**Kick-off: small six-axis arm for handling and palletising**

Our dealers keep losing small-cell jobs because we have no compact arm for wet, dirty machines. They need a small six-axis industrial arm that loads parts, palletises them and is serviced on site by the dealer's own technician. Plan on 1,200 arms a year.

What it must do:
- Carry 6 kg, with the load's centre 80 mm ahead of the tool flange and 60 mm aside, at a reach of 726 mm to the wrist centre.
- Repeat a position within ±0.03 mm.
- Move the three main joints at 250°/s or more and the three wrist joints at 400°/s or more.
- Turn at least 150° each way on its base, and turn the tool at least 300° each way.
- Hold its load when power fails.
- Weigh no more than 60 kg, so that two people with a small hoist can place it.
- Survive coolant and dust: IP67, with no cable or hose outside the arm.

What it must fit:
- The cell frame has four M10 threads on a 176 mm square.
- Tools follow ISO 9409-1-31.5-4-M5. They need air at 7 bar and a 24 V signal cable at the wrist.
- Our existing cabinet holds the motor drives, on a 325 V link, and supplies 24 V. It expects all joint angles as digital data on one cable.

A technician must be able to change any motor with hand tools and find that joint's zero again on site.

Factory cost, without the cabinet, should stay under €9,000.

We have our own turning, milling, grinding, sheet metal, paint and assembly. Regular suppliers do castings, forgings, extrusions, plastics, rubber, springs, electronics and drive components.

The designer's answer:

**What the load asks of each joint**

I start with the arm stretched out level. I put 335 mm between shoulder and elbow, 365 mm from elbow to wrist, a 25 mm step between elbow and forearm axes, and the shoulder 25 mm ahead of the base axis. The reach is 25 + 335 + √(365² + 25²) = 726 mm. The flange sits 90 mm ahead of the wrist centre, so the load lies 170 mm ahead of it and 60 mm aside.

The payload weighs 59 N. The links' own share is an estimate until we can weigh them.

- Shoulder (A2): 59 N × 0.88 m = 52 Nm, plus about 28 kg of arm centred 0.32 m out, 88 Nm. Total 140 Nm.
- Elbow (A3): 59 N × 0.54 m = 32 Nm, plus about 23 Nm for the forearm. Total 55 Nm.
- Wrist roll and tilt (A4, A5): 59 N × 0.18 m = 10.6 Nm, and about 11.5 Nm with the head.
- Tool (A6): 59 N × 0.06 m = 3.5 Nm.

The base joint (A1) lifts nothing. It only starts and stops the mass.

**No play at the tool**

Planetary gears are cheaper, but one arc minute of play at A1 is 0.26 mm at a load 0.9 m out, against an allowed 0.03 mm. I use strain wave gears with built-in crossed roller bearings on all six axes. The bearing carries the link, which saves a separate main bearing at every joint.

A1 and A2 get the same 750 W motor and the same size 32, 80:1 gear, rated 150 Nm and 350 Nm peak as a drive. At 360°/s the gear's input turns at 60 × 80 = 4,800 rpm, the limit for grease. A3 has 400 W and size 25, rated 82 Nm. A4 is rated 17 Nm, A5 15 Nm and A6 7 Nm. On the estimated masses each exceeds its static need, but A2 by only 10 Nm, too little to rely on until the arm is weighed.

**Where the motors go**

At A2 the motor can lie on the axis. It ends 96 mm right of centre, inside a column flank 108 mm out. A motor beside the axis would need a belt, pulleys and bearings for no gain. A1's motor stands upright in the base in the same way, so one motor flange serves both.

At A3 that fails. The gear ends 77 mm from the centre, and a 118 mm motor behind it would reach 195 mm, where the cover ends at 118. So the motor lies across the link arm below the elbow and drives through a 20:25 belt.

A4 must let the cables through. Six of them serve the wrist: two of 5 mm and four of 4 mm, the air hose included. They fill 39% of a 17 mm bore. I take a hollow size 20 gear with a smooth tube in it and put the motor 43 mm below, on a 24:36 belt. The hollow shaft gets 0.72 Nm, seals and bearings take 0.17, and at 70% efficiency 0.55 × 50 × 0.7 = 19 Nm remains.

A5 and A6 have 100 W motors lying across the wrist, 105 and 147 mm behind its centre. A motor in the head would avoid the mitre gears, but would add 0.65 kg there and take two cables across a joint that tilts ±120°. I accept the mitre gears, and the controller corrects the coupling between A5 and A6.

**Hollow links at 1,200 a year**

The structure has to hold gears, motors and cables inside a sealed skin. Milling it from plate would turn most of the metal into chips, and high-pressure dies can't take the sand cores that the closed rooms need. Gravity die castings in A356 with sand cores suit the volume; their cost is still to be quoted. There are ten, most of them cored, and milled only at seats and joints. Column and link arm each have a screwed-on right side piece, because the link arm has to slide in between the cheeks, and the elbow between the tines.

The gear alone locates each link. Opposite the A3 and A5 gears a support bearing floats in its seat, so that it can't fight the gear.

Covers over belts are PC-ABS mouldings, with metal sleeves under the screws so that the plastic doesn't creep. The column cover has only three screws and is cast, 4 mm thick, to keep its seal squeezed. Motor plates and brackets are laser-cut steel. Shafts are turned from 42CrMo4 and ground.

At the foot, the arm works hardest over a corner. The shoulder's 350 Nm peak over the 249 mm diagonal then puts about 1.4 kN on one M10 bolt. Even doubled, for the sideways push 400 mm up when the arm swings, that is about a tenth of the bolt's preload, some 27 kN for class 8.8.

**Keeping coolant out**

Large lip seals close A1, A2 and A3. They run on hard stainless rings, since a lip would groove the aluminium. The plastic covers sit on 1.5 mm closed-cell foam, which the screws' sleeves let close to 1 mm. A membrane vent stops the arm from sucking coolant in as it cools.

**Cables that turn with the arm**

The main harness lies in a channel round the A1 gear and rolls as the column turns. A second rolling loop surrounds the A2 motor. The harness climbs the right tine, opposite the belt, and ends in two couplings and an air union. The forearm's loom plugs in there, so a forearm comes off without drawing cable out of the base. In the elbow the loom turns back on itself to spread A4's twist over 270 mm.

The cabinet wants digital angles, so a converter board in the connection box reads all six resolvers. The alternative is an encoder with its own electronics in every hot motor. The data, probe and user sockets have different codings, so no plug fits the wrong one.

**Stops and zero**

Polyurethane buffers stop A1, A2, A3 and A5 just beyond their software limits. Every joint has a gauge. A technician screws on a probe, which pushes the gauge's feeler into a notch beyond the joint, or for A4 in its driven pulley, and has the zero back.

**Building and servicing it**

Assembly runs from the base up: column with its gear, link arm, then the forearm as one group, then the side pieces, the wiring and the covers. A2's motor comes out to the right with its flange and wave generator. The flange is 114 mm across and one of the column cover's bosses stands in its way, so the right cheek, which is threaded on the harness, has to be unscrewed and moved aside first. Eight of the gear's sixteen inner screws stay in and hold the joint together. They don't keep it from turning, and the brake leaves with the motor, so A2 and A3 lie on an end buffer by their own weight while the motor or A3's belt is off. For A2 the link arm goes right down in front, with the forearm level (A2 at 45°, A3 at -45°). For A3 the link arm leans 30° back and the forearm is folded right down. For this the controller must get a service mode that lets the joint creep past its limit until it rests. These buffers press 122 and 118 mm from their axes, so even the full 140 and 55 Nm would put 1.15 and 0.47 kN on them, at most 6 N/mm² on a 16 mm face and less than half of what the drives can press with. If a dead motor can't drive there, a sling from the hoist holds the link arm at the elbow, or the forearm at the wrist, until the new motor is in. For A2 to A6 the tool comes off first, which leaves buffer or sling about 88 and 23 Nm at most to hold, and room for an error in the estimated masses. A3, A5 and A6 open from the side, and A4 from the rear hatch. To change A4's belt, the loom is unplugged in the tine and the belt slipped over its end.

**Check against the brief**

- 6 kg at the stated centre: not shown yet. A2 needs 140 of its rated 150 Nm, on estimated link masses. The parts must be weighed, and A2's mean torque over a full cycle worked out, before release. If either passes 150 Nm, the arm must get lighter or A2 a stronger drive.
- Reach 726 mm: met.
- Repeatability ±0.03 mm: to be tested.
- Speed: met by the gearing, with 300°/s on the slowest main joint and 450°/s on the slowest wrist joint. Cycles at full load are to be tested.
- Travel: met, ±170° at the base and ±350° at the tool.
- Holding without power: every motor has a spring-closed brake. A2's must hold 140 / 80 = 1.8 Nm. To be tested.
- Mass: met, 53 kg.
- IP67: to be tested. No cable or hose outside: met.
- Frame, tool flange, air and signal: met. One of the four air ports has a hose.
- Cabinet: supply and single data cable met; the link is to be tested.
- Zero on site: met.
- Motor change: met for A3 to A6, with A3 in a sling, or on its buffer once the controller has the service mode. To be tested for A2, where the right cheek and the harness round the motor must be moved first. Missed for A1, whose motor comes out from below, so the arm must first be lifted off its frame. Before release, either the cell frame must get an opening under the foot, through which the motor can be drawn down, or I must redraw the base, and make it taller, so that it comes out at the side beneath the harness's channel. Neither change is in the model yet: A1's motor still comes out only from below.
- €9,000: not costed. The shared A1 and A2 drive, cored castings, moulded covers and laser-cut plates serve it, but suppliers' prices and our own hours still have to be added up.

Weak spots that stay open: with the elbow bent, the wrist can reach the base before A2's limit, so the controller must guard that zone. I expect small closed voids in the base, elbow housing, wrist body and link side piece, so first castings get X-rayed. The head's threads for the A5 gear end about 1 mm short of the grease, so the cast wall behind them must get thicker before the die is made. Buffers must be replaced after a crash at speed.

design.py (build123d, millimetres) builds the pieces and their assembly, and ends with product, the parts list, where each made piece names the folder of its shop programs. Its other words: bodies: what moves as one, the first standing still; joins: how the copies of a body hold; joints: a tree, each at 0 in the pose drawn; after: joints that move first; couples: gears, screws, belts and cables; cables: drawn only; order: each copy with the way it comes from, and how far; show: about six seconds of the product at work; stands: false if it is held, hung or bolted down; mounted: what a wall, door or bench holds; part_of: the larger machine; yearly: how many are made in a year; spec: the ratings, loads, sizes and flows of such a product; drives: what moves each axis; tools: tool points with their payload. Part 1 of 5:

FILE: design.py
"""Six-axis industrial arm, 6 kg at 726 mm reach.

Each link is drawn in a frame of its own on the axis that carries it: x forward, y to the robot's left, z up,
with the link arm upright and the forearm level.
"""
import math
from collections import defaultdict, namedtuple
from functools import cache

from build123d import *


# ---------------------------------------------------------------- axes
A2_AHEAD, A2_HIGH = 25, 400
LINK_LONG = 335
A4_ABOVE, FOREARM_LONG = 25, 365
FLANGE_AHEAD = 90
POSE = {"A1": -66, "A2": -112.5, "A3": 88.5, "A4": 0, "A5": 2, "A6": 0}
RANGE = {"A1": (-170, 170), "A2": (-190, 45), "A3": (-120, 156), "A4": (-185, 185), "A5": (-120, 120), "A6": (-350, 350)}
# Each gauge stands over its notch with A2 at -90, A3 at 90 and the other axes at 0; that of A6 once A5 is tilted right down.

BASE = Rot(0, 0, -90)
COLUMN = BASE * Rot(0, 0, -POSE["A1"])
LINK = COLUMN * Pos(A2_AHEAD, 0, A2_HIGH) * Rot(0, POSE["A2"] + 90, 0)
ELBOW = LINK * Pos(0, 0, LINK_LONG) * Rot(0, POSE["A3"] - 90, 0)
WRIST = ELBOW * Pos(FOREARM_LONG, 0, A4_ABOVE) * Rot(-POSE["A4"], 0, 0)
HEAD = WRIST * Rot(0, POSE["A5"], 0)
FLANGE = HEAD * Rot(-POSE["A6"], 0, 0)

# Strain wave units: the outer ring carries the flexspline, the inner ring the circular spline. Size 17 is of the flat series, the others of the hat series.
Gear = namedtuple("Gear", "size ratio ring ring_pcd ring_long spline spline_pcd long ring_screws spline_screws screw bore grams")
GEAR_32 = Gear(32, 80, 142, 132, 25, 110, 100, 42, 12, 16, 5, 14, 2950)  # greased, it takes 4800 rpm: 360 degrees a second
GEAR_25 = Gear(25, 80, 110, 102, 17, 85, 77, 34, 12, 16, 4, 12, 1310)
GEAR_20 = Gear(20, 50, 90, 84, 17, 70, 62, 29, 12, 16, 3, 21, 900)
GEAR_17 = Gear(17, 80, 80, 74, 14, 59, 52, 18.5, 12, 12, 3, 8, 420)
GEAR_14 = Gear(14, 50, 70, 64, 12, 50, 44, 23.5, 8, 8, 3, 8, 410)
# Rings that are too wide for a bored seat stand on two dowels of this diameter and length. They are ordered with a reamed hole for one, and a radial slot for the other.
SPLINE_DOWEL, RING_DOWEL = (4, 14), (3, 10)  # in the circular spline of size 32, and in the outer ring of size 25
DOWEL_FLOAT = 0.5  # the slot lets its dowel lie so much further in or out
# Servo motors of the short kind that is built for robot joints, with brake and resolver and the shaft end as ordered; shoulder and tip are measured from the flange's face.
Motor = namedtuple("Motor", "watts square spigot pcd screw flange long collar shaft shoulder tip end_screw grams")
MOTOR_750 = Motor(750, 80, 70, 90, 5, 8, 112, 19, 14, 19, 34.7, 5, 3300)
MOTOR_400 = Motor(400, 60, 50, 70, 4, 7, 118, 14, 10, 7, 19, 4, 1800)
MOTOR_100 = Motor(100, 40, 30, 46, 3, 5, 85, 10, 8, 5.5, 14.2, 3, 650)
MOTOR_150 = MOTOR_100._replace(watts=150, long=97, grams=780)  # A4: of its 0.72 N m at the hollow shaft, the seals and bearings there take 0.17
# Each motor has one socket for power and brake, and another for resolver and winding sensor. Each plug is keyed, and locked by an M2 screw through its ear.
Plug = namedtuple("Plug", "thick wide high columns pitch")  # its contacts stand in two rows
MOTOR_PLUGS = {"Large motor plug": Plug(10.5, 17, 9.5, 3, 4.2), "Motor plug": Plug(6.7, 13.2, 6.5, 3, 3), "Resolver plug": Plug(6.7, 13.2, 6.5, 4, 2)}
PLUG_EAR, PLUG_SEAT, PLUG_TONGUE, SOCKET_DEEP = 2.2, 4.5, 3, 4.6
SOCKET_AT, SOCKET_BEARING = -46, 28  # on the 750 W motor they stand on the barrel, between its screws: so those of A2 stay inside the hub
# HTD pulleys
Pulley = namedtuple("Pulley", "teeth pitch bore")
PULLEY_20, PULLEY_25 = Pulley(20, 5, 10), Pulley(25, 5, 12)
PULLEY_24, PULLEY_30, PULLEY_36 = Pulley(24, 3, 8), Pulley(30, 3, 8), Pulley(36, 3, 24.95)
HTD = {3: dict(belt=6, track=7.2, back=1.3, line=0.38, groove=1.9, deep=1.25, tip=0.3), 5: dict(belt=9, track=10.5, back=1.7, line=0.57, groove=3.3, deep=2.2, tip=0.45)}
PULLEY_FLANGE, FLANGE_RIM, FLARE = 2, 1.7, 0.3
END_WASHERS = {"Small pulley washer": 1.2, "Large pulley washer": 2, "Small hub washer": 0.91, "Large hub washer": 1.52}
BEVEL_TEETH, BEVEL_MODULE, BEVEL_BACK, BEVEL_PIN = 20, 1.25, 21, 17
KEYS = {8: (2, 1.0), 10: (3, 1.4), 12: (4, 1.8), 14: (5, 2.3)}  # DIN 6885: width, and depth of the hub's keyway
BEARINGS = {"686": (6, 13, 5), "688": (8, 16, 5), "6801": (12, 21, 5), "6001": (12, 28, 8), "6805": (25, 37, 7), "6906": (30, 47, 9), "6816": (80, 100, 10)}
WAVE_WASHERS = {13: (10.6, 0.2, 0.6, 3), 21: (17.4, 0.25, 0.7, 4), 37: (32.4, 0.5, 0.9, 5)}  # by the seat's diameter: bore, strip, fitted height and waves; they press with 13, 34 and 117 N
SHAFT_SEALS = {10: (14, 3), 16: (24, 3), 19: (32, 7), 25: (32, 4), 32: (47, 4), 56: (66, 4), 65: (80, 4), 90: (100, 8)}
FACE_SEALS = {204: (216, 5.5), 152: (166, 4.3), 116: (128, 4.8)}  # free heights: the lip is pressed back by a sixth
TRACK, TRACKS = 0.46, {"A1": (207, 218), "A2": (157, 167), "A3": (120, 129)}  # the hard rings on which the face seals run: thickness, pilot and outside
SLEEVE_BORE, SLEEVE_LONG = 89.4, 17  # the A4 seal's wear sleeve
LIMITERS, LIMITER_FLANGE = {3: (5, 2), 4: (6.4, 2.4)}, 0.6  # the sleeves under a cover's screws: outside diameter, and the plastic that they hold
# A gauge's feeler rests so far from its seat; the zeroing probe pushes it out, by 6 at most, into a notch on the next link
FEELER, LONG_FEELER, NOTCH = 10, 31, 4
BUFFER_D, BUFFER_HIGH, BUFFER_STUD = 16, 6, 6  # the end buffers of A2, A3 and A5
PITCH = {2: 0.4, 3: 0.5, 4: 0.7, 5: 0.8, 6: 1.0, 8: 1.25, 10: 1.5, 12: 1.0}  # M12 is the fine thread of sockets and unions
CLEAR = {2: 2.4, 3: 3.4, 4: 4.5, 5: 5.5, 6: 6.6, 8: 9, 10: 11}
CAP_HEAD = {2: 3.8, 3: 5.5, 4: 7, 5: 8.5, 6: 10, 10: 16}
SUNK_HEAD = 2.24  # ISO 10642, in diameters
STOCK, LEAD_IN, PLAY, MILLED_PLAY = 2, 0.5, 0.02, 0.1
FOAM, GASKET = 1.5, 1  # a gasket as cut, and the gap that a sleeve or rim keeps for it
SEAT_FIT = 0.006  # a shaft is so much over the bore of its bearing, and a seat so much under its outer ring
SLIDING_FIT, PRESS_FIT = 0.01, 0.04  # the play of a bearing ring that floats, and a steel pin over its hole
THIN_PLATE, THICK_PLATE, BLEND = 3.04, 4.76, 3

# ---------------------------------------------------------------- base
# An outline is a row of circles (u, v, radius) joined by tangents; a negative radius is a hollow.
FOOT, FOOT_HIGH, FOOT_CORNER, FOOT_RELIEF, RELIEF_WIDE = 208, 22, 12, 4, 118
BOLTS, BOLT_SEAT = 88, 19.5
BASE_HIGH, BASE_TOP_R, BASE_FOOT_R = 228, 110, 104.5
FLOOR_PLATE_D, FLOOR_PLATE_PCD, FLOOR_SEAT, FLOOR_GASKET = 188, 175, 9, (160, 169)
LOOP_FLOOR, LOOP_R = 100, 87  # the channel in which the harness rolls round A1
A1_HAT = 224
A1_SPLINE = A1_HAT - GEAR_32.long
DECK, MOTOR_FLANGE, MOTOR_FLANGE_D, MOTOR_FLANGE_PILOT = 8, 10, 114, 84  # shared by A1 and A2
BOX_JOINT, BOX_END, BOX_LOW, BOX_TOP, BOX_WAIST, BOX_RIM = -136, -195, 12, 203, 86, 4.2
BOX_HALF, BOX_EDGE_HALF = 75, 64  # widths of the box
BOX_SCREWS = [(s * u, v) for s in (1, -1) for u, v in ((52, 24), (63, 100), (52, 191))]
STOP_AT, POST_D, POST_DEEP, POST_TOP, STOP_BORE, STOP_D, STOP_HIGH = -124, 16, 26, 252, 15.6, 22, 12  # A1 stops on a polyurethane sleeve
BASE_EARTH, BASE_EARTH_SEAT = (0, 160), -75
MOTOR_SOCKET_AT, MOTOR_SOCKET_SCREWS = 138, (16, 41.5)  # Han 10B housing
SOCKETS = {"data": (0, 38), "probe": (-23, 38), "user": (23, 38)}
AIR_INLETS, EARTH_STUD = [(-38, 124), (-38, 152)], (38, 126)
BOARD_AT, BOARD_SIZE, BOARD_SCREWS, BOARD_POSTS = 80, (100, 66), (46, 29), 20
MEMORY_AT, MEMORY_SIZE, MEMORY_SCREWS = (36, 162), (22, 36), 14

# ---------------------------------------------------------------- rotating column
COLUMN_LOW, SIDE_SEAM, CHEEK_IN, CHEEK_R, CHEEK_LEAN, CHEEK_EDGE = 230, 241, 50, 86, 10, 5
NOSE_R, NOSE_TOP = 135, 250
DOME = [(222, 0, 110, 110), (255, 0, 110, 109.6), (290, 5, 110, 109), (330, 11, 128, 108.6), (370, 17, 170, 108.6),
        (410, 21, 215, 108), (450, 22, 232, 105), (492, 23, 230, 97)]  # height, centre, half length, half width
SADDLE = [(-150, 304, 12), (-60, 281, -20), (61, 293, -8), (89, 282, 14), (160, 225, 12)]
HATCH = [(20, 400, 70.5), (112, 303, -58), (49, 265, 12), (-45, 265, 12), (-27, 345, 34)]
HATCH_SCREWS, HATCH_GRIP = {(36, 450): -90, (37, 290): -85, (-43, 299): -85}, 5  # each with the face of its boss; their heads lie so much further out
HATCH_WALL, HATCH_LEDGE = 4, 8  # how far the inside of the cover, and the ledge for its seal, lie under the flank
SIDE_SCREWS, SIDE_DOWELS, SIDE_WALL = [(-30, 267), (30, 267), (-19, 286), (16, 286)], [(-62, 254), (60, 254)], 10
OVAL_AT, OVAL_LONG, OVAL_HIGH, OVAL_PITCH, OVAL_FACE = 275, 52, 22, 25, 111
CHEEK_PLUGS, CHEEK_PLUG_SEAT = [(80, 365), (-32, 430)], 98
CHEEK_GAUGE, CHEEK_GAUGE_SEAT = (-40, 467), 59
REAR_NOTCH, REAR_BOSS = (0, 246), -112  # for the A1 gauge on the stop's post
A2_HAT = 76
A2_SPLINE = A2_HAT - GEAR_32.long
HUB_BORE = 132
HUB_BRACKET_R, HUB_BRACKET_AT = 51, 270  # the harness's tie on the A2 motor's flange

# ---------------------------------------------------------------- link arm
HUB_R, HUB_HALF, WAIST_HALF, SPINE_HALF, SPINE_HIGH = 85, 49, 42, 14, 2
GROOVE_R, GROOVE_HALF, GROOVE_TOP, GROOVE_BACK = 84, 19, 90, -35  # down the front of the hub
TINE_IN, TINE_OUT, TINE_TOP_R, TINE_RIM = 53, 103, 65, 13
TINE_END = (-14, 177, 52.5)
LINK_SPLIT, LINK_STEP = -20, 95  # where the right side piece is parted off
LINK_COVER_SCREWS = [(3, 394), (58.5, 335), (-58.5, 342), (48.5, 267), (-59.5, 274), (37.5, 202), (-60, 209), (-17, 130.5)]
LINK_COVER_NOTCHES = LINK_COVER_SCREWS[3:5]
WAIST_SCREWS, WAIST_SEAT = [(-59, 105), (19, 105)], -36
FORK_SCREWS, FORK_SEAT, FORK_DOWEL = [(-3, 216), (-42, 153), (14, 153)], -32, (-60, 132)
TINE_GAUGE, TINE_GAUGE_SEAT = (66, 370), 62.5
WAIST_PIN, WAIST_PIN_SEAT = (CHEEK_GAUGE[0] - A2_AHEAD, CHEEK_GAUGE[1] - A2_HIGH), 41  # it carries the notch of A2
A3_HAT, BELT_FLOOR, GEAR_FLOOR, TINE_WALL = 43, 86, 90, 8  # the belt chamber's floor is higher over the gear
A3_SPLINE = A3_HAT + GEAR_25.long
A3_BEARING, A3_KEEPER_D, A3_KEEPER_PCD, A3_KEEPER = A3_SPLINE + 1.5, 48, 38, 1.9  # the bearing that locates the input shaft, and the plate that clamps it
A3_MOTOR = (-14, 179.4)  # for a belt of 425 mm
A3_PLATE_SCREWS = [(24, 58), (-24, 58), (24, 40), (-24, 40)]  # from the motor's axis

# ---------------------------------------------------------------- elbow housing
ELBOW_HALF, ELBOW_LAND, SEAM_AT, SEAM_R, ELBOW_WALL = 51.5, 129, 161, 54, 5.5
ELBOW_CREASE, SEAM_CONE = 44, 22  # the crowned flanks meet back and belly in a crease, and a cone of so many degrees takes the corners down to the round seam
# For each y: how far the outline is drawn in over the back and under the hub, and half its height at the seam
ELBOW_LEVELS = {0: (0, 0, 53.6), 17: (1, 0.3, 52.6), 31: (3.8, 0.9, 49.6), ELBOW_CREASE: (9.8, 1.9, 44.5), 48: (13, 2.5, 31), ELBOW_HALF: (17, 3.5, 12)}
ELBOW_HATCH, ELBOW_HATCH_HALF, ELBOW_BOSS = -54, 40, A3_HAT - 9
ELBOW_COVER_SCREWS = [(34, 49.5), (-34, 49.5), (34, -39), (-34, -39)]
ELBOW_GAUGE, ELBOW_GAUGE_SEAT, ELBOW_PAD = (99, A4_ABOVE), 50.5, 56
SEAM_MARK = 5  # a mark on each side of the A4 seam picks the turn of the pulley whose notch the gauge reads
A4_SPLINE, BULKHEAD, BULKHEAD_WEB, BULKHEAD_R = 115, 12.5, 8, 35.5  # the bulkhead is thicker where it is faced for the gear's screws
A4_BEARING, A4_KEEPER_D = A4_SPLINE - 8, 56  # the bearing that locates the hollow shaft, and the plate that the circular spline shuts in before it
A4_HAT = A4_SPLINE + GEAR_20.long
A4_MOTOR, A4_MOTOR_FACE, SMALL_PLATE_EARS = (0, A4_ABOVE - 43.1), 62, 26  # for a belt of 177 mm
A4_PULLEY_AT = A4_MOTOR_FACE + MOTOR_150.shoulder

# ---------------------------------------------------------------- wrist, head and flange
WRIST_BACK, WRIST_HALF, FORK_HALF, FORK_BACK, WRIST_NOSE_R, WRIST_RIM, WRIST_FLOOR = -203, 54, 39, -78, 47, 10.5, 46
WRIST_HAT = A4_HAT - FOREARM_LONG
TUBE_FLANGE, TUBE_FLANGE_D, TUBE_END = WRIST_HAT + 15, 27.5, -197  # the cable tube is pressed in up to this shoulder, which keeps it square
TINE_FACE, LEFT_BORE, RIGHT_PAD, RIGHT_BEARING, NOSE_FLOOR = 39.5, 42, 37, 41.5, 50.5  # the tines' inner faces as cast, and their seats
WRIST_COVER_BACK = {1: (-116, -141), -1: (-153, -182)}  # left and right: centre of the corners, and end
WRIST_COVER_SCREWS = {1: [(38.5, 0), (-41, 39.5), (-124, 39), (-41, -39.5), (-124, -39)],
                      -1: [(38.5, 0), (-28, 39), (-94, 40.5), (-158, 41), (-28, -39), (-94, -40.5), (-158, -41)]}
WRIST_MOTORS = {1: -105, -1: -147}  # for belts of 282 and 375 mm
AIR_AT, AIR_PLATE, AIR_THICK, AIR_SEAT, AIR_FRAME, FLANK = (-171, 0), (42, 41), 7.94, 46, 4, 49
AIR_SCREWS, AIR_PORTS = (5, 14), [(-180.5, 4.8), (-171, 4.8), (-171, -4.8), (-180.5, -4.8)]
WRIST_SOCKET, WRIST_PLUG, WRIST_SOCKET_SEAT = (-154, 33), (-154, -33), 53
WRIST_GAUGE, WRIST_GAUGE_SEAT, WRIST_PAD = (42, -25), 49, -187
LUG_R, LUG_ANGLE, LUG_AIM = 100.5, 220.5, 213  # the seat of the A6 gauge under the wrist, which points at the rim of the tilted flange
COLLAR_PLUG, COLLAR_PLUG_SEAT, BELLY_PLUG, BELLY_PLUG_SEAT = (-196, -42), -30, (-136, -36), -49.4
HEAD_HALF, HEAD_HUB_R, HEAD_HIGH, HEAD_FRONT, PLATE_FRONT = 38, 43, 41, 50, 58
PLATE_SPIGOT, PLATE_BACK, O_RING, O_RING_GROOVE = 48, 45, 1.5, (2.1, 1.15)  # the head plate's spigot, inside the A6 gear's screws, and the seal at its root
HEAD_SCREWS, HEAD_RIGHT = (31.5, 34.5), 36
A5_HAT, SEAT_RING_D = 18, 65
A5_SPLINE = A5_HAT + GEAR_17.long
A5_KEEPER_D, A5_KEEPER_PCD = 34, 24  # it clamps the bearing that locates the input shaft, and carries that shaft's seal
A6_HAT = 55
A6_SPLINE = A6_HAT + GEAR_14.long
TRUNNION_SEAT, TRUNNION_D, TRUNNION_PCD, TRUNNION_COUNTERBORE = 30, 46.5, 38.5, 6  # its flange passes through the right tine's bearing seat
HOUSING_D, HOUSING_RIM_D, HOUSING_STEP, HOUSING_FRONT = 76, 82, 68, 81
TOOL_SPIGOT, TOOL_BORE, TOOL_PCD, TOOL_SHOULDER, FLANGE_D = 40, 20, 31.5, 84, 56  # ISO 9409-1-31.5-4-M5


# ---------------------------------------------------------------- ways to draw
AXES = {"x": lambda u, v, w: Vector(w, u, v), "y": lambda u, v, w: Vector(u, w, v), "z": lambda u, v, w: Vector(u, v, w)}


def polar(r, degrees, centre=(0, 0)):
    return centre[0] + r * math.cos(math.radians(degrees)), centre[1] + r * math.sin(math.radians(degrees))


def circle_of(count, d, start=0, centre=(0, 0)):
    return [polar(d / 2, start + 360 * k / count, centre) for k in range(count)]


def corners(u, v, centre=(0, 0)):
    return [(centre[0] + a * u, centre[1] + b * v) for a, b in ((1, 1), (-1, 1), (-1, -1), (1, -1))]


def rounded(u0, u1, v0, v1, r):
    return [(u1 - r, v1 - r, r), (u0 + r, v1 - r, r), (u0 + r, v0 + r, r), (u1 - r, v0 + r, r)]


def grown(circles, by):
    return [(u, v, r + by) for u, v, r in circles]


def cut_short(circles, share):
    """An outline whose first circle is drawn back along both its straights, by a share of their length."""
    back = lambda other: tuple(a + share * (b - a) for a, b in zip(circles[0], other))
    return list(dict.fromkeys([back(circles[1]), *circles[1:], back(circles[-1])]))


def ear(gauge, centre, r):
    """The outline of a swelling on a round cheek, which reaches 8 beyond a gauge."""
    inward = 24 / math.dist(gauge, centre)
    return [(*[g + inward * (c - g) for g, c in zip(gauge, centre)], 32), (*centre, r - 4)]


def bearings_on(circles):
    """For each circle of an outline: the bearing at which its arc starts, and the arc's sweep."""
    normal = [math.degrees(math.atan2(b[1] - a[1], b[0] - a[0]) - math.acos((a[2] - b[2]) / math.dist(a[:2], b[:2])))
              for a, b in zip(circles, circles[1:] + circles[:1])]
    return [(c, start, (end - start) % 360 if c[2] > 0 else -((start - end) % 360)) for c, start, end in zip(circles, normal[-1:] + normal, normal)]


def arcs(circles):
    """Start, middle and end of the arc that an outline takes from each of its circles, anticlockwise."""
    turns = min(bearings_on(circles), bearings_on(circles[::-1]), key=lambda t: round(sum(abs(sweep) for _, _, sweep in t)))
    return [[polar(r, start + sweep * f, (u, v)) for f in (0, 0.5, 1)] for (u, v, r), start, sweep in turns]


def outline(circles, axis, at):
    if len(circles) == 1:
        u, v, r = circles[0]
        return Wire.make_circle(r, Plane(AXES[axis](u, v, at), AXES[axis](-1, 0, 0), AXES[axis](0, 0, 1)))
    turns = [[AXES[axis](*p, at) for p in arc] for arc in arcs(circles)]
    return Wire([e for a, b in zip(turns, turns[1:] + turns[:1]) for e in (Edge.make_three_point_arc(*a), Edge.make_line(a[2], b[0]))])


def prism(circles, axis, start, end):
    return Solid.extrude(Face(outline(circles, axis, start)), AXES[axis](0, 0, end - start))


def lofted(levels, axis="y", ruled=False):
    """A body through outlines: (place along the axis, circles)."""
    return Solid.make_loft([outline(circles, axis, at) for at, circles in levels], ruled)


def drafted(circles, axis, start, end, degrees=2):
    """An outline that is full size at start and leans in toward end."""
    return lofted([(start, circles), (end, grown(circles, -abs(end - start) * math.tan(math.radians(degrees))))], axis, True)


def flare(foot, top):
    """Places along a pad's height, and how much wider it is there: its foot blends into the face that it stands on."""
    return [(foot + (top - foot) * f, (top - foot) * (1 - f) * (0.8 - 0.7 * f)) for f in (0, 0.5, 1)]


def flared(circles, axis, foot, top):
    return lofted([(at, grown(circles, more)) for at, more in flare(foot, top)], axis)


def block(x0, x1, y0, y1, z0, z1):
    return Solid.make_box(abs(x1 - x0), abs(y1 - y0), abs(z1 - z0), Plane((min(x0, x1), min(y0, y1), min(z0, z1))))


def spun(profile, axis="z", centre=(0, 0)):
    """A section of (radius, place) points turned about an axis; a pair of points in a list is an arc through the first to the second."""
    at = lambda p: AXES[axis](centre[0] - p[0], centre[1], p[1])
    ends = [p[1] if isinstance(p, list) else p for p in profile]
    edges = [Edge.make_three_point_arc(at(a), at(b[0]), at(b[1])) if isinstance(b, list) else Edge.make_line(at(a), at(b))
             for a, b in zip(ends, profile[1:] + profile[:1])]
    return Solid.revolve(Face(Wire(edges)), 360, Axis(AXES[axis](*centre, 0), AXES[axis](0, 0, 1)))


def rod(d, axis, start, end, centre=(0, 0), end_d=None):
    return spun([(0, start), (d / 2, start), ((end_d or d) / 2, end), (0, end)], axis, centre)


def ring(outer, inner, start, end, axis="z", centre=(0, 0)):
    return spun([(inner / 2, start), (outer / 2, start), (outer / 2, end), (inner / 2, end)], axis, centre)


def flipped(shape):
    return shape.mirror(Plane.XZ)


def crowned(levels, ruled=False):
    """A body that is the same on both sides of y = 0."""
    return lofted([(-y, c) for y, c in levels[::-1] if y] + levels, "y", ruled)


def stepped(start, *steps, inside=False):
    """The edge of a turned section from start through (diameter, end) steps, with a chamfer on each corner that stands out."""
    points, way = [], -1 if inside else 1
    for k, (d, end) in enumerate(steps):
        proud = [not 0 <= j < len(steps) or way * (d - steps[j][0]) > 3 * LEAD_IN and steps[j][0] > 0 for j in (k - 1, k + 1)]
        r, c = d / 2, min(LEAD_IN, (end - start) / 4) * (d > 0)
        points += [(r - way * c, start), (r, start + c)] if proud[0] and c else [(r, start)]
        points += [(r, end - c), (r - way * c, end)] if proud[1] and c else [(r, end)]
        start = end
    return points


def section(outer, inner=None):
    return outer + (inner or [(0, outer[0][1]), (0, outer[-1][1])])[::-1]


def on(way, place, point=(0, 0), turn=0):
    """A frame whose z points along way ("+y"), at that place along it; turn is the bearing of its x."""
    axis, sign = AXES[way[1]], int(way[0] + "1")
    return Location(Plane(axis(*point, place), axis(*polar(1, turn), 0), axis(0, 0, sign)))


# What is machined. way is the side that the tool comes from; top and floor are places along that axis.
Flat = namedtuple("Flat", "way circles top floor")
Seat = namedtuple("Seat", "way d top floor centre mouth fine island", defaults=((0, 0), None, False, 0))  # mouth: where its lead-in lies, or its island's
Under = namedtuple("Under", "way d face depth centre bore", defaults=((0, 0), 0))  # a face that looks away from the tool, which may come through a bore
Deep = namedtuple("Deep", "way circles top floor")  # a flat far inside, for a cutter on a long arbor, which comes down in the first circle
Holes = namedtuple("Holes", "way kind d top depth points")  # kind: drill, spot (flat floor), notch (a cone of 90 degrees), sink (for a countersunk screw), tap or ream
Vee = namedtuple("Vee", "way top floor start end")  # a straight groove of 90 degrees, which bevels a step
Slant = namedtuple("Slant", "frame kind d depth")  # a hole along -z of a frame


def on_axis(cut):
    return isinstance(cut, Seat) or isinstance(cut, Holes) and cut.points == [(0, 0)]


def facing(way, floor, u0, u1, v0, v1, stock=STOCK + 2):
    return Flat(way, rounded(u0, u1, v0, v1, 9), floor + int(way[0] + "1") * stock, floor)


def notch(way, top, point, d=NOTCH):
    return Holes(way, "notch", d, top, 0, [point])


def drilled_depth(kind, d, depth):
    return depth + {"tap": 2 * PITCH.get(d, 1), "ream": 1}.get(kind, 0)


def pilot(kind, d):
    return {"tap": round(d - PITCH.get(d, 1) + 0.01, 1), "ream": round(d - (0.2 if d <= 13 else 0.5), 1), "sink": CLEAR.get(d)}.get(kind, d)


def point_slope(kind):
    return math.tan(math.radians({"spot": 0, "notch": 45}.get(kind, 20)))


@cache
def hole(kind, d, depth):
    r, low = pilot(kind, d) / 2, -drilled_depth(kind, d, depth)
    floor = [(r, low), (0, low - r * point_slope(kind))]
    if kind == "sink":
        head = SUNK_HEAD * d / 2
        return spun([(0, 1), (head, 1), (head, 0), (r, r - head)] + floor)
    return spun([(0, STOCK + 1), (d / 2, STOCK + 1)] + [(d / 2, -depth), (r, -depth)] * (r < d / 2) + floor)


def removed(cut):
    """The solids that a machined feature takes away."""
    if isinstance(cut, Slant):
        return [cut.frame * hole(cut.kind, cut.d, cut.depth)]
    axis, sign = cut.way[1], int(cut.way[0] + "1")
    if isinstance(cut, (Flat, Deep)):
        return [prism(cut.circles, axis, cut.floor, cut.top)]
    if isinstance(cut, Vee):
        start, end, up = AXES[axis](*cut.start, cut.floor), AXES[axis](*cut.end, cut.floor), AXES[axis](0, 0, cut.top - cut.floor)
        aside = (end - start).normalized().cross(up)
        return [Solid.extrude(Face(Wire.make_polygon([start, start + up + aside, start + up - aside])), end - start)]
    if isinstance(cut, Under):
        return [rod(cut.d, axis, cut.face, cut.face - sign * cut.depth, cut.centre)]
    if isinstance(cut, Holes):
        return [on(cut.way, cut.top, p) * hole(cut.kind, cut.d, cut.depth) for p in cut.points]
    r, inner = cut.d / 2, cut.island / 2
    lead_in = lambda r, way: [(r, cut.mouth - sign * LEAD_IN), (r + way * (LEAD_IN + 0.05), cut.mouth + sign * 0.05), (r, cut.mouth + sign * 0.05)]
    wall = lead_in(r, 1) if cut.mouth is not None and not inner else []
    island = lead_in(inner, -1)[::-1] if cut.mouth is not None and inner else []
    return [spun([(inner, cut.top), *island, (inner, cut.floor), (r, cut.floor), *wall, (r, cut.top)], axis, cut.centre)]


def machined(blank, cuts):
    with BuildPart() as piece:
        add(blank)
        for cut in cuts:
            add(removed(cut), mode=Mode.SUBTRACT)
    return piece.part


def ring_holes(gear, centre=(0, 0)):
    return circle_of(gear.ring_screws, gear.ring_pcd, 180 / gear.ring_screws, centre)


def spline_holes(gear, centre=(0, 0)):
    return circle_of(gear.spline_screws, gear.spline_pcd, 180 / gear.spline_screws, centre)


def dowel_holes(pcd):
    return circle_of(2, pcd)


def motor_holes(motor, centre=(0, 0)):
    return circle_of(4, motor.pcd, 45, centre)


def aimed(point, bearing, y=0):
    """A frame at (x, z), whose z points along that bearing."""
    return Pos(point[0], y, point[1]) * Rot(0, 90 - bearing, 0)


def buffer_pad(frame, deep):
    return frame * rod(BUFFER_D + 1, "z", 0, -deep, end_d=BUFFER_D + 1 + 0.2 * deep)


def buffer_thread(frame):
    return Slant(frame, "tap", 5, BUFFER_STUD + 4.5)


def buffer_seats(frames):
    return [cut for frame in frames for cut in (Slant(frame * Pos(0, 0, 1), "spot", BUFFER_D + 1, 1), buffer_thread(frame))]


# ---------------------------------------------------------------- castings: each is a skin less a room, and then machined
def box_section(inset=0.0):
    """The six-sided section of the connection box."""
    r = 14
    side = [(BOX_EDGE_HALF - r, BOX_LOW + r, r), (BOX_HALF - 30, BOX_WAIST, 30), (BOX_EDGE_HALF - r, BOX_TOP - r, r)]
    return grown(side + [(-u, v, r) for u, v, r in side[::-1]], -inset)


def box_bosses(start, end, taper=0.0):
    return [lofted([(x, [(u, v, 7 - less), (u * 1.14, v + (v - 100) * 0.09, 8.5 - less)]) for x, less in ((start, 0), (end, taper))], "x", True) for u, v in BOX_SCREWS]


@cache
def base_skin():
    c, top = FOOT / 2 - FOOT_CORNER, BASE_HIGH + STOCK
    plan = lambda more: [(u, v, FOOT_CORNER + more) for u, v in [(c, c - 2), (0, c), (-c, c - 2), (-c, 2 - c), (0, -c), (c, 2 - c)]]
    with BuildPart() as skin:
        add(spun([(0, -STOCK - 4), (150, -STOCK), (150, FOOT_HIGH - 1.5), (BASE_FOOT_R + 11, FOOT_HIGH),
                  [(BASE_FOOT_R + 3.2, FOOT_HIGH + 3.6), (BASE_FOOT_R + 0.2, FOOT_HIGH + 12)], (BASE_TOP_R, top), (0, top + 4)]))
        add(lofted([(-10, plan(0)), (FOOT_HIGH + 3, plan(0)), (top + 8, plan(40))], "z", True), mode=Mode.INTERSECT)
        add(lofted([(-60, box_section(-1.8)), (BOX_JOINT - STOCK, box_section())], "x", True))
        add(drafted(rounded(-17, 17, BOX_TOP - 8, top + 1, 5), "x", -103, BOX_JOINT - 1, 1.5))  # carries the A1 stop
    return skin.part


@cache
def base_room():
    under, tube = A1_SPLINE - DECK - STOCK, MOTOR_FLANGE_D / 2 + 3
    with BuildPart() as room:
        add(spun([(0, -32), (76, -30), (80, -4), (80, 22), (96.5, 34), (98.5, LOOP_FLOOR - 14), (93, LOOP_FLOOR - 8), (tube + 5, LOOP_FLOOR - 8), (tube, LOOP_FLOOR - 3),
                  (tube, under), (40, under), (40, A1_SPLINE + STOCK), (53, A1_SPLINE + STOCK), (53, A1_SPLINE + 5), (tube + 8, A1_SPLINE + 5), (tube + 8, LOOP_FLOOR + 4),
                  (tube + 12, LOOP_FLOOR), (96, LOOP_FLOOR), (100, LOOP_FLOOR + 4), (101, BASE_HIGH + 6), (97, BASE_HIGH + 32), (0, BASE_HIGH + 34)]))
        add(lofted([(-76, box_section(7)), (BOX_JOINT - 16, box_section(8.8))], "x", True).cut(*box_bosses(-70, BOX_JOINT - 20, -2)))
        add(prism(rounded(-42, 42, BOX_LOW + 7, 60, 6), "x", -78, -50))
        add(rod(18, "x", -tube - 4, BASE_EARTH_SEAT - 1.5, BASE_EARTH, 14), mode=Mode.SUBTRACT)
    return room.part


BASE_BRACKET_AT = 228
BASE_BRACKET = polar(LOOP_R + 1.5, BASE_BRACKET_AT)
BASE_CUTS = [
    facing("-z", 0, -125, 125, -125, 125, 8),
    Flat("-z", rounded(-130, 130, -RELIEF_WIDE / 2, RELIEF_WIDE / 2, 9), -1, FOOT_RELIEF),
    Flat("-z", rounded(-RELIEF_WIDE / 2, RELIEF_WIDE / 2, -130, 130, 9), -1, FOOT_RELIEF),
    *[Vee("-z", -1, FOOT_RELIEF, (s * RELIEF_WIDE / 2, -112)[::k], (s * RELIEF_WIDE / 2, 112)[::k]) for s in (1, -1) for k in (1, -1)],
    Seat("-z", FLOOR_PLATE_D + 2, -1, FLOOR_SEAT),
    Seat("-z", FLOOR_GASKET[1], FLOOR_SEAT - 1, FLOOR_SEAT + GASKET),
    Holes("-z", "tap", 4, FLOOR_SEAT, 8.5, circle_of(6, FLOOR_PLATE_PCD, 30)),
    Holes("-z", "drill", CLEAR[10], 0, FOOT_HIGH + 2, corners(BOLTS, BOLTS)),
    Holes("-z", "ream", 8, 0, 10, [(70, 90), (70, -90)]),  # for the locating pins
    *[Under("-z", 76, BOLT_SEAT, 8, p) for p in corners(BOLTS + 18.5, BOLTS + 18.5)],
    facing("+z", BASE_HIGH, -160, 130, -130, 130, 8),
    Seat("+z", FACE_SEALS[204][0], BASE_HIGH + 1, BASE_HIGH - 3, mouth=BASE_HIGH),
    Seat("+z", GEAR_32.spline + MILLED_PLAY, A1_SPLINE + 7, A1_SPLINE, mouth=A1_SPLINE + 5),
    Seat("+z", MOTOR_FLANGE_PILOT, A1_SPLINE + 1, A1_SPLINE - DECK - STOCK - 1, fine=True),
    Under("+z", MOTOR_FLANGE_D + 2, A1_SPLINE - DECK, 6, bore=MOTOR_FLANGE_PILOT),
    Holes("+z", "drill", CLEAR[5], A1_SPLINE, DECK + 1, spline_holes(GEAR_32)),
    Holes("+z", "ream", SPLINE_DOWEL[0], A1_SPLINE, DECK + 1, dowel_holes(GEAR_32.spline_pcd)),
    Holes("+z", "ream", POST_D, BASE_HIGH, POST_DEEP, [(STOP_AT, 0)]),
    Holes("+z", "tap", 4, LOOP_FLOOR, 10, [BASE_BRACKET]),
    facing("-x", BOX_JOINT, -95, 95, -8, 250),
    Holes("-x", "tap", 5, BOX_JOINT, 13, BOX_SCREWS),
    Holes("-x", "spot", 16, BASE_EARTH_SEAT - 1.5, 1.5, [BASE_EARTH]),
    Holes("-x", "tap", 5, BASE_EARTH_SEAT, 8, [BASE_EARTH]),
]


def make_base():
    return machined(base_skin() - base_room(), BASE_CUTS)


@cache
def box_skin():
    return lofted([(BOX_JOINT + STOCK, box_section()), (BOX_END - STOCK, box_section(2.2))], "x", True)


@cache
def box_room():
    return lofted([(BOX_JOINT + 6, box_section(8)), (BOX_END - 6, box_section(10.5))], "x", True).cut(*box_bosses(BOX_JOINT + 8, BOX_END - 8, -2.5))


BOX_CUTS = [
    facing("+x", BOX_JOINT, -95, 95, -8, 225),
    Flat("+x", box_section(BOX_RIM), BOX_JOINT + 1, BOX_JOINT - GASKET),
    facing("-x", BOX_END, -95, 95, -8, 225),
    Flat("-x", box_section(BOX_RIM), BOX_END - 1, BOX_END + GASKET),
    Holes("-x", "drill", 7.5, BOX_END, BOX_JOINT - BOX_END + 1, BOX_SCREWS),
]


def make_connection_box():
    return machined(box_skin() - box_room(), BOX_CUTS)


@cache
def dome(inset=0.0):
    """The column's flanks: round at the base, flatter toward the shoulder."""
    return Solid.make_loft([Wire([Edge.make_ellipse(a - inset, b - inset, Plane((x, 0, z)))]).rotate(Axis((x, 0, 0), (0, 0, 1)), 180) for z, x, a, b in DOME])


def cheek_outline(y, inset=0.0):
    lean = CHEEK_LEAN * max(0.0, y - CHEEK_IN) / 52 + 0.03 * (min(y, CHEEK_IN) - CHEEK_IN)
    return grown([(A2_AHEAD - 0.35 * lean, A2_HIGH, CHEEK_R - 0.7 * lean), (218.6 + lean * 0.3, 296, 300), (-86 + lean * 0.5, 192, 30), (110, 205, 30), (121, 300, -47 - lean * 0.45)], -inset)


@cache
def column_body(inset=0.0):
    """Both cheeks and all that lies between them."""
    with BuildPart() as body:
        add(crowned([(y, cheek_outline(y, inset)) for y in (0, CHEEK_IN, 114)], True))
        add(dome(inset), mode=Mode.INTERSECT)
        if not inset:
            flank = body.faces().sort_by(SortBy.AREA)[-1]
            fillet(flank.edges().filter_by(lambda edge: abs((edge @ 0.5).Y) > CHEEK_IN and (edge @ 0.5).Z > COLUMN_LOW), CHEEK_EDGE)
    return body.part


def saddle_gap():
    """The room between the cheeks; its floor blends into the left one."""
    blend = [(-CHEEK_IN - 3, -1.2), (32, 0.3), (41, 1.4), (47, 3.8), (CHEEK_IN, 7)]
    return lofted([(y, grown(SADDLE + [(160, 520, 12), (-150, 520, 12)], -rise)) for y, rise in blend], "y", True)


SHOULDER = (A2_AHEAD, A2_HIGH)
A2_BUFFERS = [aimed((70, 287), 22), aimed((-78, 298.3), 95)]  # the link arm meets them about a degree beyond each end of A2
HARNESS_HOLE, HARNESS_HOLE_D = (0, -LOOP_R - 1), 25


@cache
def column_skin():
    low = COLUMN_LOW - STOCK
    hump = lambda back, half: [(-84, half, 14), (back + 14.7, half, 14), (back + 14, 0, 14), (back + 14.7, -half, 14), (-84, -half, 14)]
    roof = lambda z: crowned([(y, rounded(-150, 150, 190, z + 0.02 * y, 9)) for y in (0, 130)], True)
    with BuildPart() as skin:
        add(column_body())
        add(saddle_gap(), mode=Mode.SUBTRACT)
        add(lofted([(low - 4, hump(-109.5, 20)), (297, hump(-101, 16))], "z", True))
        add(lofted([(100, rounded(-10, 10, low - 6, NOSE_TOP + 1, 3)), (NOSE_R - 2.5, rounded(-4.4, 4.4, low - 6, COLUMN_LOW + 9, 3)),
                    (NOSE_R - 0.7, rounded(-3.4, 3.4, low - 6, COLUMN_LOW + 7.6, 2.6)), (NOSE_R, rounded(-1.8, 1.8, low - 6, COLUMN_LOW + 5.6, 1.4))], "x", True))
        add([drafted(rounded(-150, 150, SIDE_SEAM + 1.5, 520, 9), "y", -130, -CHEEK_IN - STOCK, 1), roof(low - 2)], mode=Mode.SUBTRACT)
        add(rod(GEAR_32.ring + 12, "z", A1_HAT - 12, low + 1) - roof(A1_HAT - 7.6))
        add(spun([(0, -100), (11, -100), (8.5, REAR_BOSS - 0.7), (0, REAR_BOSS - 1)], "x", REAR_NOTCH))
        add(rod(2 * CHEEK_R - 3, "y", CHEEK_IN + 1, CHEEK_IN - STOCK, SHOULDER))
        add(Solid.make_loft([Wire([Edge.make_ellipse(OVAL_LONG / 2 + more, OVAL_HIGH / 2 + more, Plane((0, y, OVAL_AT), (1, 0, 0), (0, 1, 0)))]) for y, more in flare(103, OVAL_FACE + 1)]))
        add(drafted(ear(CHEEK_GAUGE, SHOULDER, CHEEK_R), "y", CHEEK_IN, CHEEK_GAUGE_SEAT + 1, 5))
    return skin.part


@cache
def column_room():
    with BuildPart() as room:
        add(column_body(9) & block(-100, 100, CHEEK_IN + 8, 120, SIDE_SEAM + 3, 340))
        add(rod(GEAR_32.ring + 18, "y", 0, 130, SHOULDER), mode=Mode.SUBTRACT)
        add(prism([(-56, 252, 8), (54, 252, 8), (46, 285, 8), (-56, 285, 8)], "y", -CHEEK_IN - 8, CHEEK_IN + 12))
        add(prism([(-60, 254, 8), (-90, 254, 8), (-82, 282, 8), (-60, 282, 8)], "y", -26, 26))
        add(prism([(48, 251, 7), (73, 251, 7), (48, 271, 7)], "y", -24, 44))
        add([prism([(*p, 8), (p[0], 236 if p[1] < 270 else 300, 9)], "y", -CHEEK_IN - 10, -CHEEK_IN + 22) for p in SIDE_SCREWS + SIDE_DOWELS], mode=Mode.SUBTRACT)
    return room.part


@cache
def cheek_pocket():
    r = GEAR_32.ring / 2 - STOCK
    return spun([(0, CHEEK_IN - 6), (r, CHEEK_IN - 6), (r - 0.5, A2_HAT - STOCK), (57, A2_HAT - STOCK), (55, 91), (48, 96), (0, 99)], "y", SHOULDER)

COLUMN_CUTS = [
    Seat("-z", 290, COLUMN_LOW - 12, COLUMN_LOW - TRACK, island=GEAR_32.ring + 8),
    Seat("-z", 290, COLUMN_LOW - 1, COLUMN_LOW, island=TRACKS["A1"][0]),
    Seat("-z", GEAR_32.ring + 18, A1_HAT - 9, A1_HAT - 4),
    Seat("-z", GEAR_32.ring + MILLED_PLAY, A1_HAT - 5, A1_HAT, mouth=A1_HAT - 4),
    Seat("-z", HARNESS_HOLE_D, COLUMN_LOW - 1, SIDE_SEAM + 3, HARNESS_HOLE),
    Holes("-z", "tap", 5, A1_HAT, 11.5, ring_holes(GEAR_32)),
    Flat("-y", rounded(-130, 130, SIDE_SEAM, 330, 9), -112, -CHEEK_IN),
    Seat("-y", 2 * CHEEK_R - 1, CHEEK_IN - 4, CHEEK_IN, SHOULDER),
    Seat("-y", FACE_SEALS[152][0], CHEEK_IN - 1, CHEEK_IN + 3, SHOULDER, mouth=CHEEK_IN),
    Seat("-y", GEAR_32.ring + 1, CHEEK_IN + 2, A2_HAT - 7, SHOULDER),
    Seat("-y", GEAR_32.ring + MILLED_PLAY, A2_HAT - 8, A2_HAT, SHOULDER),
    Holes("-y", "tap", 5, A2_HAT, 11.5, ring_holes(GEAR_32, SHOULDER)),
    Holes("-y", "tap", 6, -CHEEK_IN, 14, SIDE_SCREWS),
    Holes("-y", "ream", 6, -CHEEK_IN, 9, SIDE_DOWELS),
    Flat("+y", rounded(-40, 40, OVAL_AT - 20, OVAL_AT + 20, 9), OVAL_FACE + 3, OVAL_FACE),
    Holes("+y", "tap", 5, OVAL_FACE, 5.5, [(s * OVAL_PITCH / 2, OVAL_AT) for s in (1, -1)]),
    Holes("+y", "spot", 10, 106, 106 - CHEEK_PLUG_SEAT, CHEEK_PLUGS),
    Holes("+y", "tap", 5, CHEEK_PLUG_SEAT, 9.5, CHEEK_PLUGS),
    Holes("+y", "spot", 12, CHEEK_GAUGE_SEAT + 1, 1, [CHEEK_GAUGE]),
    Holes("+y", "tap", 6, CHEEK_GAUGE_SEAT, 11, [CHEEK_GAUGE]),
    Holes("-x", "spot", 19, REAR_BOSS - 1, 1, [REAR_NOTCH]),
    notch("-x", REAR_BOSS, REAR_NOTCH),
    *buffer_seats(A2_BUFFERS),
]


def make_column():
    return machined(column_skin() - column_room() - cheek_pocket(), COLUMN_CUTS)


SIDE_LOW = SIDE_SEAM + GASKET
SIDE_BRACKET, SIDE_EARTH, SIDE_EARTH_SEAT = (2, 304), (-30, 326), -63
HARNESS_SLOT = [(HARNESS_HOLE[0], HARNESS_HOLE[1] + by, HARNESS_HOLE_D / 2) for by in (0, 9)]  # lets the cheek slide over its dowels with the harness in it


@cache
def side_skin():
    return column_body() & drafted(rounded(-150, 150, SIDE_LOW - 3, 520, 9), "y", -CHEEK_IN + STOCK, -130, 1)


@cache
def side_room():
    wall = -CHEEK_IN - SIDE_WALL
    with BuildPart() as room:
        add(column_body(9) & block(-150, 150, -130, wall, SIDE_LOW + 7, 520))
        add(prism(grown(HATCH, 3), "y", wall - 5, -127) - dome(HATCH_LEDGE + 4), mode=Mode.SUBTRACT)
        add(prism(grown(HATCH, -7), "y", wall - 2, -125))
        add(rod(HUB_BORE, "y", wall - 4, -CHEEK_IN + 16, SHOULDER))
        add([prism([(*p, 6.5), (*q, 9)], "y", face + 17, face - 1) for (p, face), q in zip(HATCH_SCREWS.items(), [(44, 478), (68, 292), (-74, 303)])], mode=Mode.SUBTRACT)
        add(rod(17, "y", wall + 1, SIDE_EARTH_SEAT - 1, SIDE_EARTH, 14), mode=Mode.SUBTRACT)
        add(prism(HATCH, "y", wall - 4, -126).cut(dome(HATCH_LEDGE), prism(grown(HATCH, -7.5), "y", wall, -128) & dome(HATCH_WALL + 1)))
    return room.part


SIDE_CUTS = [
    facing("+y", -CHEEK_IN, -125, 135, 218, 510),
    Seat("+y", FACE_SEALS[152][0], -CHEEK_IN + 1, -CHEEK_IN - 3, SHOULDER, mouth=-CHEEK_IN),
    Holes("+y", "drill", CLEAR[6], -CHEEK_IN, SIDE_WALL + 1, SIDE_SCREWS),
    Holes("+y", "ream", 6, -CHEEK_IN, SIDE_WALL + 1, SIDE_DOWELS[:1]),
    Flat("+y", [(SIDE_DOWELS[1][0] + end, SIDE_DOWELS[1][1], 3.02) for end in (1, -1)], 1 - CHEEK_IN, -CHEEK_IN - 8),  # a slot that points at the first dowel, so that both go in
    facing("-z", SIDE_LOW, -125, 125, -135, -25),
    Flat("-z", HARNESS_SLOT, SIDE_LOW - 1, SIDE_LOW + 8),
    *[cut for p, face in HATCH_SCREWS.items() for cut in (Holes("-y", "spot", 16, face - 1, 1, [p]), Holes("-y", "tap", 5, face, 12.2, [p]))],
    Holes("-y", "spot", 16, SIDE_EARTH_SEAT - 1, 1, [SIDE_EARTH]),
    Holes("-y", "tap", 5, SIDE_EARTH_SEAT, 8, [SIDE_EARTH]),
    Holes("-y", "tap", 4, -CHEEK_IN - SIDE_WALL, 7.1, [SIDE_BRACKET]),
]


def make_column_side_piece():
    return machined(side_skin() - side_room(), SIDE_CUTS)


ELBOW_AXIS = (0, LINK_LONG)
# The elbow meets a buffer just beyond the folded end of A3, nearly a degree before the wrist can reach the link arm, and 2 degrees beyond the other end
A3_BUFFERS = [aimed((13.3, 213), 23), aimed((-25, 217), 120)]
A3_OVERRUN, GAUGE_RELIEF_R, GAUGE_RELIEF_TOP = 5, 7, 62  # the A4 gauge clears the left tine for so many degrees past that other end, with its buffer crushed


def tine_outline(more=0.0, drop=0.0):
    x, z, r = TINE_END
    return [(*ELBOW_AXIS, TINE_TOP_R + more), (x, z - drop, r + more)]


def motor_floor(inset=0.0):
    return cut_short(tine_outline(-TINE_RIM - inset), 0.58)


def waist_outline(more=0.0, top=((14, 196), (-40, 196))):
    return grown([(0, 0, HUB_R), (63, 104, -29), (*top[0], 22), (*top[1], 22), (-370, 160, -302)], more)


def fork_gap(more=0.0):
    """The room that the elbow sweeps between the tines: over a ridge with a slope to each side."""
    floor = [(-2, 213, -14), (90, 100, 24), (160, 100, 24), (160, 440, 24), (-150, 440, 24), (-150, 180, 24)]
    scoop = [(-TINE_IN, 19), (-48, 10.5), (-39, 4), (-30, 1), (LINK_SPLIT - STOCK, 0), (0, 0.45), (24, 1.8), (39, 5.2), (48, 11), (TINE_IN, 19)]
    return lofted([(y * (1 + more / TINE_IN), grown(floor, more - rise)) for y, rise in scoop])


def wrist_sweep(more=0.0):
    """The room that the wrist's corners and its socket sweep as A4 turns, with the elbow folded right down and its buffer crushed."""
    folded = Pos(0, 0, LINK_LONG) * Rot(0, RANGE["A3"][1] - 90, 0)
    lip = [(81 + more, 212), (79 + more, 216), (79 + more, 250)]  # below it the spine meets the A2 buffer
    return folded * spun([(0, 159 - more), (52 + more, 159 - more), (74 + more, 187), [(79 + more, 197), (81 + more, 207)], *lip, (0, 250)], "x", (0, A4_ABOVE))


def hub_groove():
    """The spine runs out into a shallow groove, in which the wrist's covers and the A6 gauge stay clear while the A3 buffer is crushed."""
    floor = [(0, 0, GROOVE_R), (2, 120, 19), (-100, 120, 19), (-100, 19 - GROOVE_R, 19)]
    front = block(GROOVE_BACK, 2 * HUB_R, -GROOVE_HALF, GROOVE_HALF, -2 * HUB_R, GROOVE_TOP)
    return front - crowned([(0, floor), (SPINE_HALF - 3, grown(floor, 0.4)), (GROOVE_HALF + 1, grown(floor, 2.7))], True)


def gauge_relief(more=0.0):
    """A small scoop in the left tine's inner rear edge, which the A4 gauge enters with the forearm laid right back."""
    at = lambda a3: polar(math.hypot(*ELBOW_GAUGE), math.degrees(math.atan2(*ELBOW_GAUGE[::-1])) + 90 - a3, ELBOW_AXIS)
    path = [(*at(RANGE["A3"][0] + s * A3_OVERRUN), GAUGE_RELIEF_R + more) for s in (1, -1)]
    return drafted(path, "y", TINE_IN - 2, GAUGE_RELIEF_TOP + more, 3)


def tines():
    drops = (31, 28, 16, 5, 2, 0)
    half = lofted([((TINE_OUT + STOCK) * k / 5, tine_outline(4.5 - 0.9 * k, drop)) for k, drop in enumerate(drops)])
    return [half, flipped(half)]


@cache
def link_body():
    """The whole link arm, before the side piece is parted off."""
    spine = lambda more: waist_outline(more, ((21, 175), (-45, 175)))
    hub = HUB_HALF + STOCK
    with BuildPart() as skin:
        add(crowned([(0, waist_outline(1)), (WAIST_HALF - 6, waist_outline()), (WAIST_HALF - 2, waist_outline(-1.5)), (WAIST_HALF, waist_outline(-5))], True))
        add(spun([(0, -hub), (HUB_R + 0.4, -hub), (HUB_R + 1.6, 0), (HUB_R + 0.4, hub), (0, hub)], "y"))
        add(crowned([(0, spine(SPINE_HIGH + 1.6)), (SPINE_HALF - 3, spine(SPINE_HIGH + 1.2)), (SPINE_HALF + 5, spine(-0.6))], True))
        add(tines())
        fillet(skin.edges(Select.NEW).filter_by(lambda edge: abs((edge @ 0.5).Y) > SPINE_HALF + 8), BLEND)
        add(fork_gap(), mode=Mode.SUBTRACT)
        fillet(skin.edges(Select.NEW), BLEND)
        add(wrist_sweep(), mode=Mode.SUBTRACT)
    return skin.part


@cache
def link_hollow():
    """What is hollow in both pieces of the link arm, above the hub."""
    with BuildPart() as room:
        add(crowned([(0, tine_outline(-4, 22)), (40, tine_outline(-5, 15)), (60, tine_outline(-6, 6)), (88, tine_outline(-7.5, 1))], True))
        add(fork_gap(TINE_WALL - 1), mode=Mode.SUBTRACT)
        add(prism([(-45, 60, 14), (12, 60, 14), (12, 140, 14), (-45, 140, 14)], "y", -WAIST_HALF + 7, WAIST_HALF - 7))
        add(wrist_sweep(TINE_WALL - 1), mode=Mode.SUBTRACT)
        add([prism([(*p, 7), (*q, 9)], "y", seat, 4) for p, q, seat in zip(FORK_SCREWS, [(-1, 235), (-72, 153), (42, 150)], [FORK_SEAT] * 3)], mode=Mode.SUBTRACT)
        add([prism([(*p, 8), (p[0] + math.copysign(16, p[0]), p[1], 10)], "y", -WAIST_HALF, 4) for p in [*WAIST_SCREWS, FORK_DOWEL]], mode=Mode.SUBTRACT)
    return room.part


@cache
def link_skin():
    with BuildPart() as skin:
        add(link_body())
        add(drafted(rounded(-150, 150, LINK_STEP - 0.5, 450, 9), "y", -110, LINK_SPLIT - STOCK, 1.5), mode=Mode.SUBTRACT)
        add(drafted(ear(TINE_GAUGE, ELBOW_AXIS, TINE_TOP_R), "y", TINE_IN, TINE_GAUGE_SEAT + 1, 5))
        add(gauge_relief(), mode=Mode.SUBTRACT)
        add(hub_groove(), mode=Mode.SUBTRACT)
    return skin.part


@cache
def link_room():
    wall = A2_SPLINE - DECK - STOCK
    with BuildPart() as room:
        add(link_hollow() & block(-150, 150, LINK_SPLIT - 8, BELT_FLOOR - 10, LINK_STEP + 7, 450))
        add(rod(2 * TINE_TOP_R + 1, "y", 0, 100, ELBOW_AXIS), mode=Mode.SUBTRACT)
        add(gauge_relief(TINE_WALL - 2), mode=Mode.SUBTRACT)
        add([prism(rounded(-58, 25, 46, LINK_STEP - 6, 14), "y", -WAIST_HALF + 8, wall - 1), prism(rounded(-48, 8, 60, LINK_STEP + 22, 12), "y", LINK_SPLIT + 4.5, wall - 2)])
        add(spun([(0, -78), (HUB_BORE / 2 - 2, -76), (HUB_BORE / 2, -52), (HUB_BORE / 2, -42), (73, -41), (78, -36), (78, wall - 5), (73, wall), (40, wall), (40, A2_SPLINE + STOCK),
                  (53, A2_SPLINE + STOCK), (53, 52), (51, 76), (0, 78)], "y"))
    return room.part


LINK_CUTS = [
    Flat("+y", rounded(-95, 95, 105, 420, 9), TINE_OUT + 4, TINE_OUT),
    Flat("+y", tine_outline(-TINE_RIM), TINE_OUT + 1, GEAR_FLOOR),
    Flat("+y", motor_floor(), GEAR_FLOOR + 1, BELT_FLOOR),
    Flat("+y", rounded(A3_MOTOR[0] - 31.5, A3_MOTOR[0] + 31.5, A3_MOTOR[1] - 32.5, A3_MOTOR[1] + 32.5, 12), BELT_FLOOR + 1, BELT_FLOOR - 11),
    Holes("+y", "tap", 4, TINE_OUT, 10, LINK_COVER_SCREWS),
    Holes("+y", "tap", 4, BELT_FLOOR, 12, [(A3_MOTOR[0] + u, A3_MOTOR[1] + v) for u, v in A3_PLATE_SCREWS]),
    Holes("+y", "spot", 12, TINE_GAUGE_SEAT + 1, 1, [TINE_GAUGE]),
    Holes("+y", "tap", 6, TINE_GAUGE_SEAT, 11.5, [TINE_GAUGE]),
    Holes("+y", "spot", 10, WAIST_HALF, WAIST_HALF - WAIST_PIN_SEAT, [WAIST_PIN]),
    Holes("+y", "ream", 6, WAIST_PIN_SEAT, 9, [WAIST_PIN]),
    Seat("+y", 2 * HUB_R + 8, HUB_HALF + 4, HUB_HALF + TRACK),
    Seat("+y", 2 * HUB_R + 26, HUB_HALF + 1, HUB_HALF, island=TRACKS["A2"][0]),
    Seat("+y", GEAR_32.ring + 4, HUB_HALF + 1, 44),
    Seat("+y", GEAR_32.spline + 6, 45, A2_SPLINE + 6),
    Seat("+y", GEAR_32.spline + MILLED_PLAY, A2_SPLINE + 7, A2_SPLINE, mouth=A2_SPLINE + 6),
    Seat("+y", MOTOR_FLANGE_PILOT, A2_SPLINE + 1, A2_SPLINE - DECK - STOCK - 1, fine=True),
    Holes("+y", "drill", CLEAR[5], A2_SPLINE, DECK + 3, spline_holes(GEAR_32)),
    Holes("+y", "ream", SPLINE_DOWEL[0], A2_SPLINE, DECK + 3, dowel_holes(GEAR_32.spline_pcd)),
    Seat("-y", 2 * HUB_R + 8, -HUB_HALF - 4, -HUB_HALF - TRACK),
    Seat("-y", 2 * HUB_R + 26, -HUB_HALF - 1, -HUB_HALF, island=TRACKS["A2"][0]),
    Seat("-y", MOTOR_FLANGE_D + 2, A2_SPLINE - DECK - 4, A2_SPLINE - DECK),
    Flat("-y", rounded(-100, 70, LINK_STEP - 0.5, 262, 9), -WAIST_HALF - 2, LINK_SPLIT),
    Holes("-y", "tap", 5, LINK_SPLIT, 15.5, WAIST_SCREWS + FORK_SCREWS),
    Holes("-y", "ream", 6, LINK_SPLIT, 9, [FORK_DOWEL]),
    Seat("-y", FACE_SEALS[116][0], TINE_IN - 2, TINE_IN + 3, ELBOW_AXIS, mouth=TINE_IN),
    Seat("-y", GEAR_25.ring + 3, TINE_IN + 2, A3_HAT + GEAR_25.ring_long + 6, ELBOW_AXIS),
    Seat("-y", GEAR_25.spline, A3_HAT + GEAR_25.ring_long + 5, A3_SPLINE, ELBOW_AXIS, mouth=A3_HAT + GEAR_25.ring_long + 6, fine=True),
    Seat("-y", A3_KEEPER_D + 0.6, A3_SPLINE - 1, A3_BEARING, ELBOW_AXIS),
    Seat("-y", 28 - SEAT_FIT, A3_BEARING - 1, A3_BEARING + 8, ELBOW_AXIS, mouth=A3_BEARING, fine=True),
    Seat("-y", SHAFT_SEALS[16][0], A3_BEARING + 7, GEAR_FLOOR + 3, ELBOW_AXIS, mouth=A3_BEARING + 8, fine=True),
    Holes("-y", "tap", 3, A3_BEARING, 7, circle_of(4, A3_KEEPER_PCD, 45, ELBOW_AXIS)),
    Holes("+y", "drill", CLEAR[4], GEAR_FLOOR, GEAR_FLOOR - A3_SPLINE + 1, spline_holes(GEAR_25, ELBOW_AXIS)),
    *buffer_seats(A3_BUFFERS),
]


def tine_pockets():
    """The belt chamber and the cup of the A3 gear, as cast."""
    return [drafted(tine_outline(-TINE_RIM - 1), "y", TINE_OUT + 4, GEAR_FLOOR + STOCK) + drafted(motor_floor(2), "y", GEAR_FLOOR + 3, BELT_FLOOR + STOCK),
            spun([(0, TINE_IN - 2), (GEAR_25.ring / 2, TINE_IN - 2), (GEAR_25.ring / 2 - 0.5, 64), (GEAR_25.spline / 2 - 1.5, 64), (GEAR_25.spline / 2 - 2, A3_SPLINE - STOCK), (0, A3_SPLINE - STOCK)], "y", ELBOW_AXIS)]


def make_link_arm():
    return machined(link_skin().cut(link_room(), *tine_pockets()), LINK_CUTS)


FORK_BRACKET, FORK_BRACKET_SEAT = (-8, 252), -64
PLUG_BRACKET, PLUG_BRACKET_SEAT, PLUG_BRACKET_SCREWS = (-12, 237), -66, 24  # under the right cover, where the main harness ends
PLUG_BOSSES = [(PLUG_BRACKET[0] + s * PLUG_BRACKET_SCREWS, PLUG_BRACKET[1]) for s in (1, -1)]
SUPPORT = -TINE_IN - 3  # where the bearing opposite the A3 gear begins
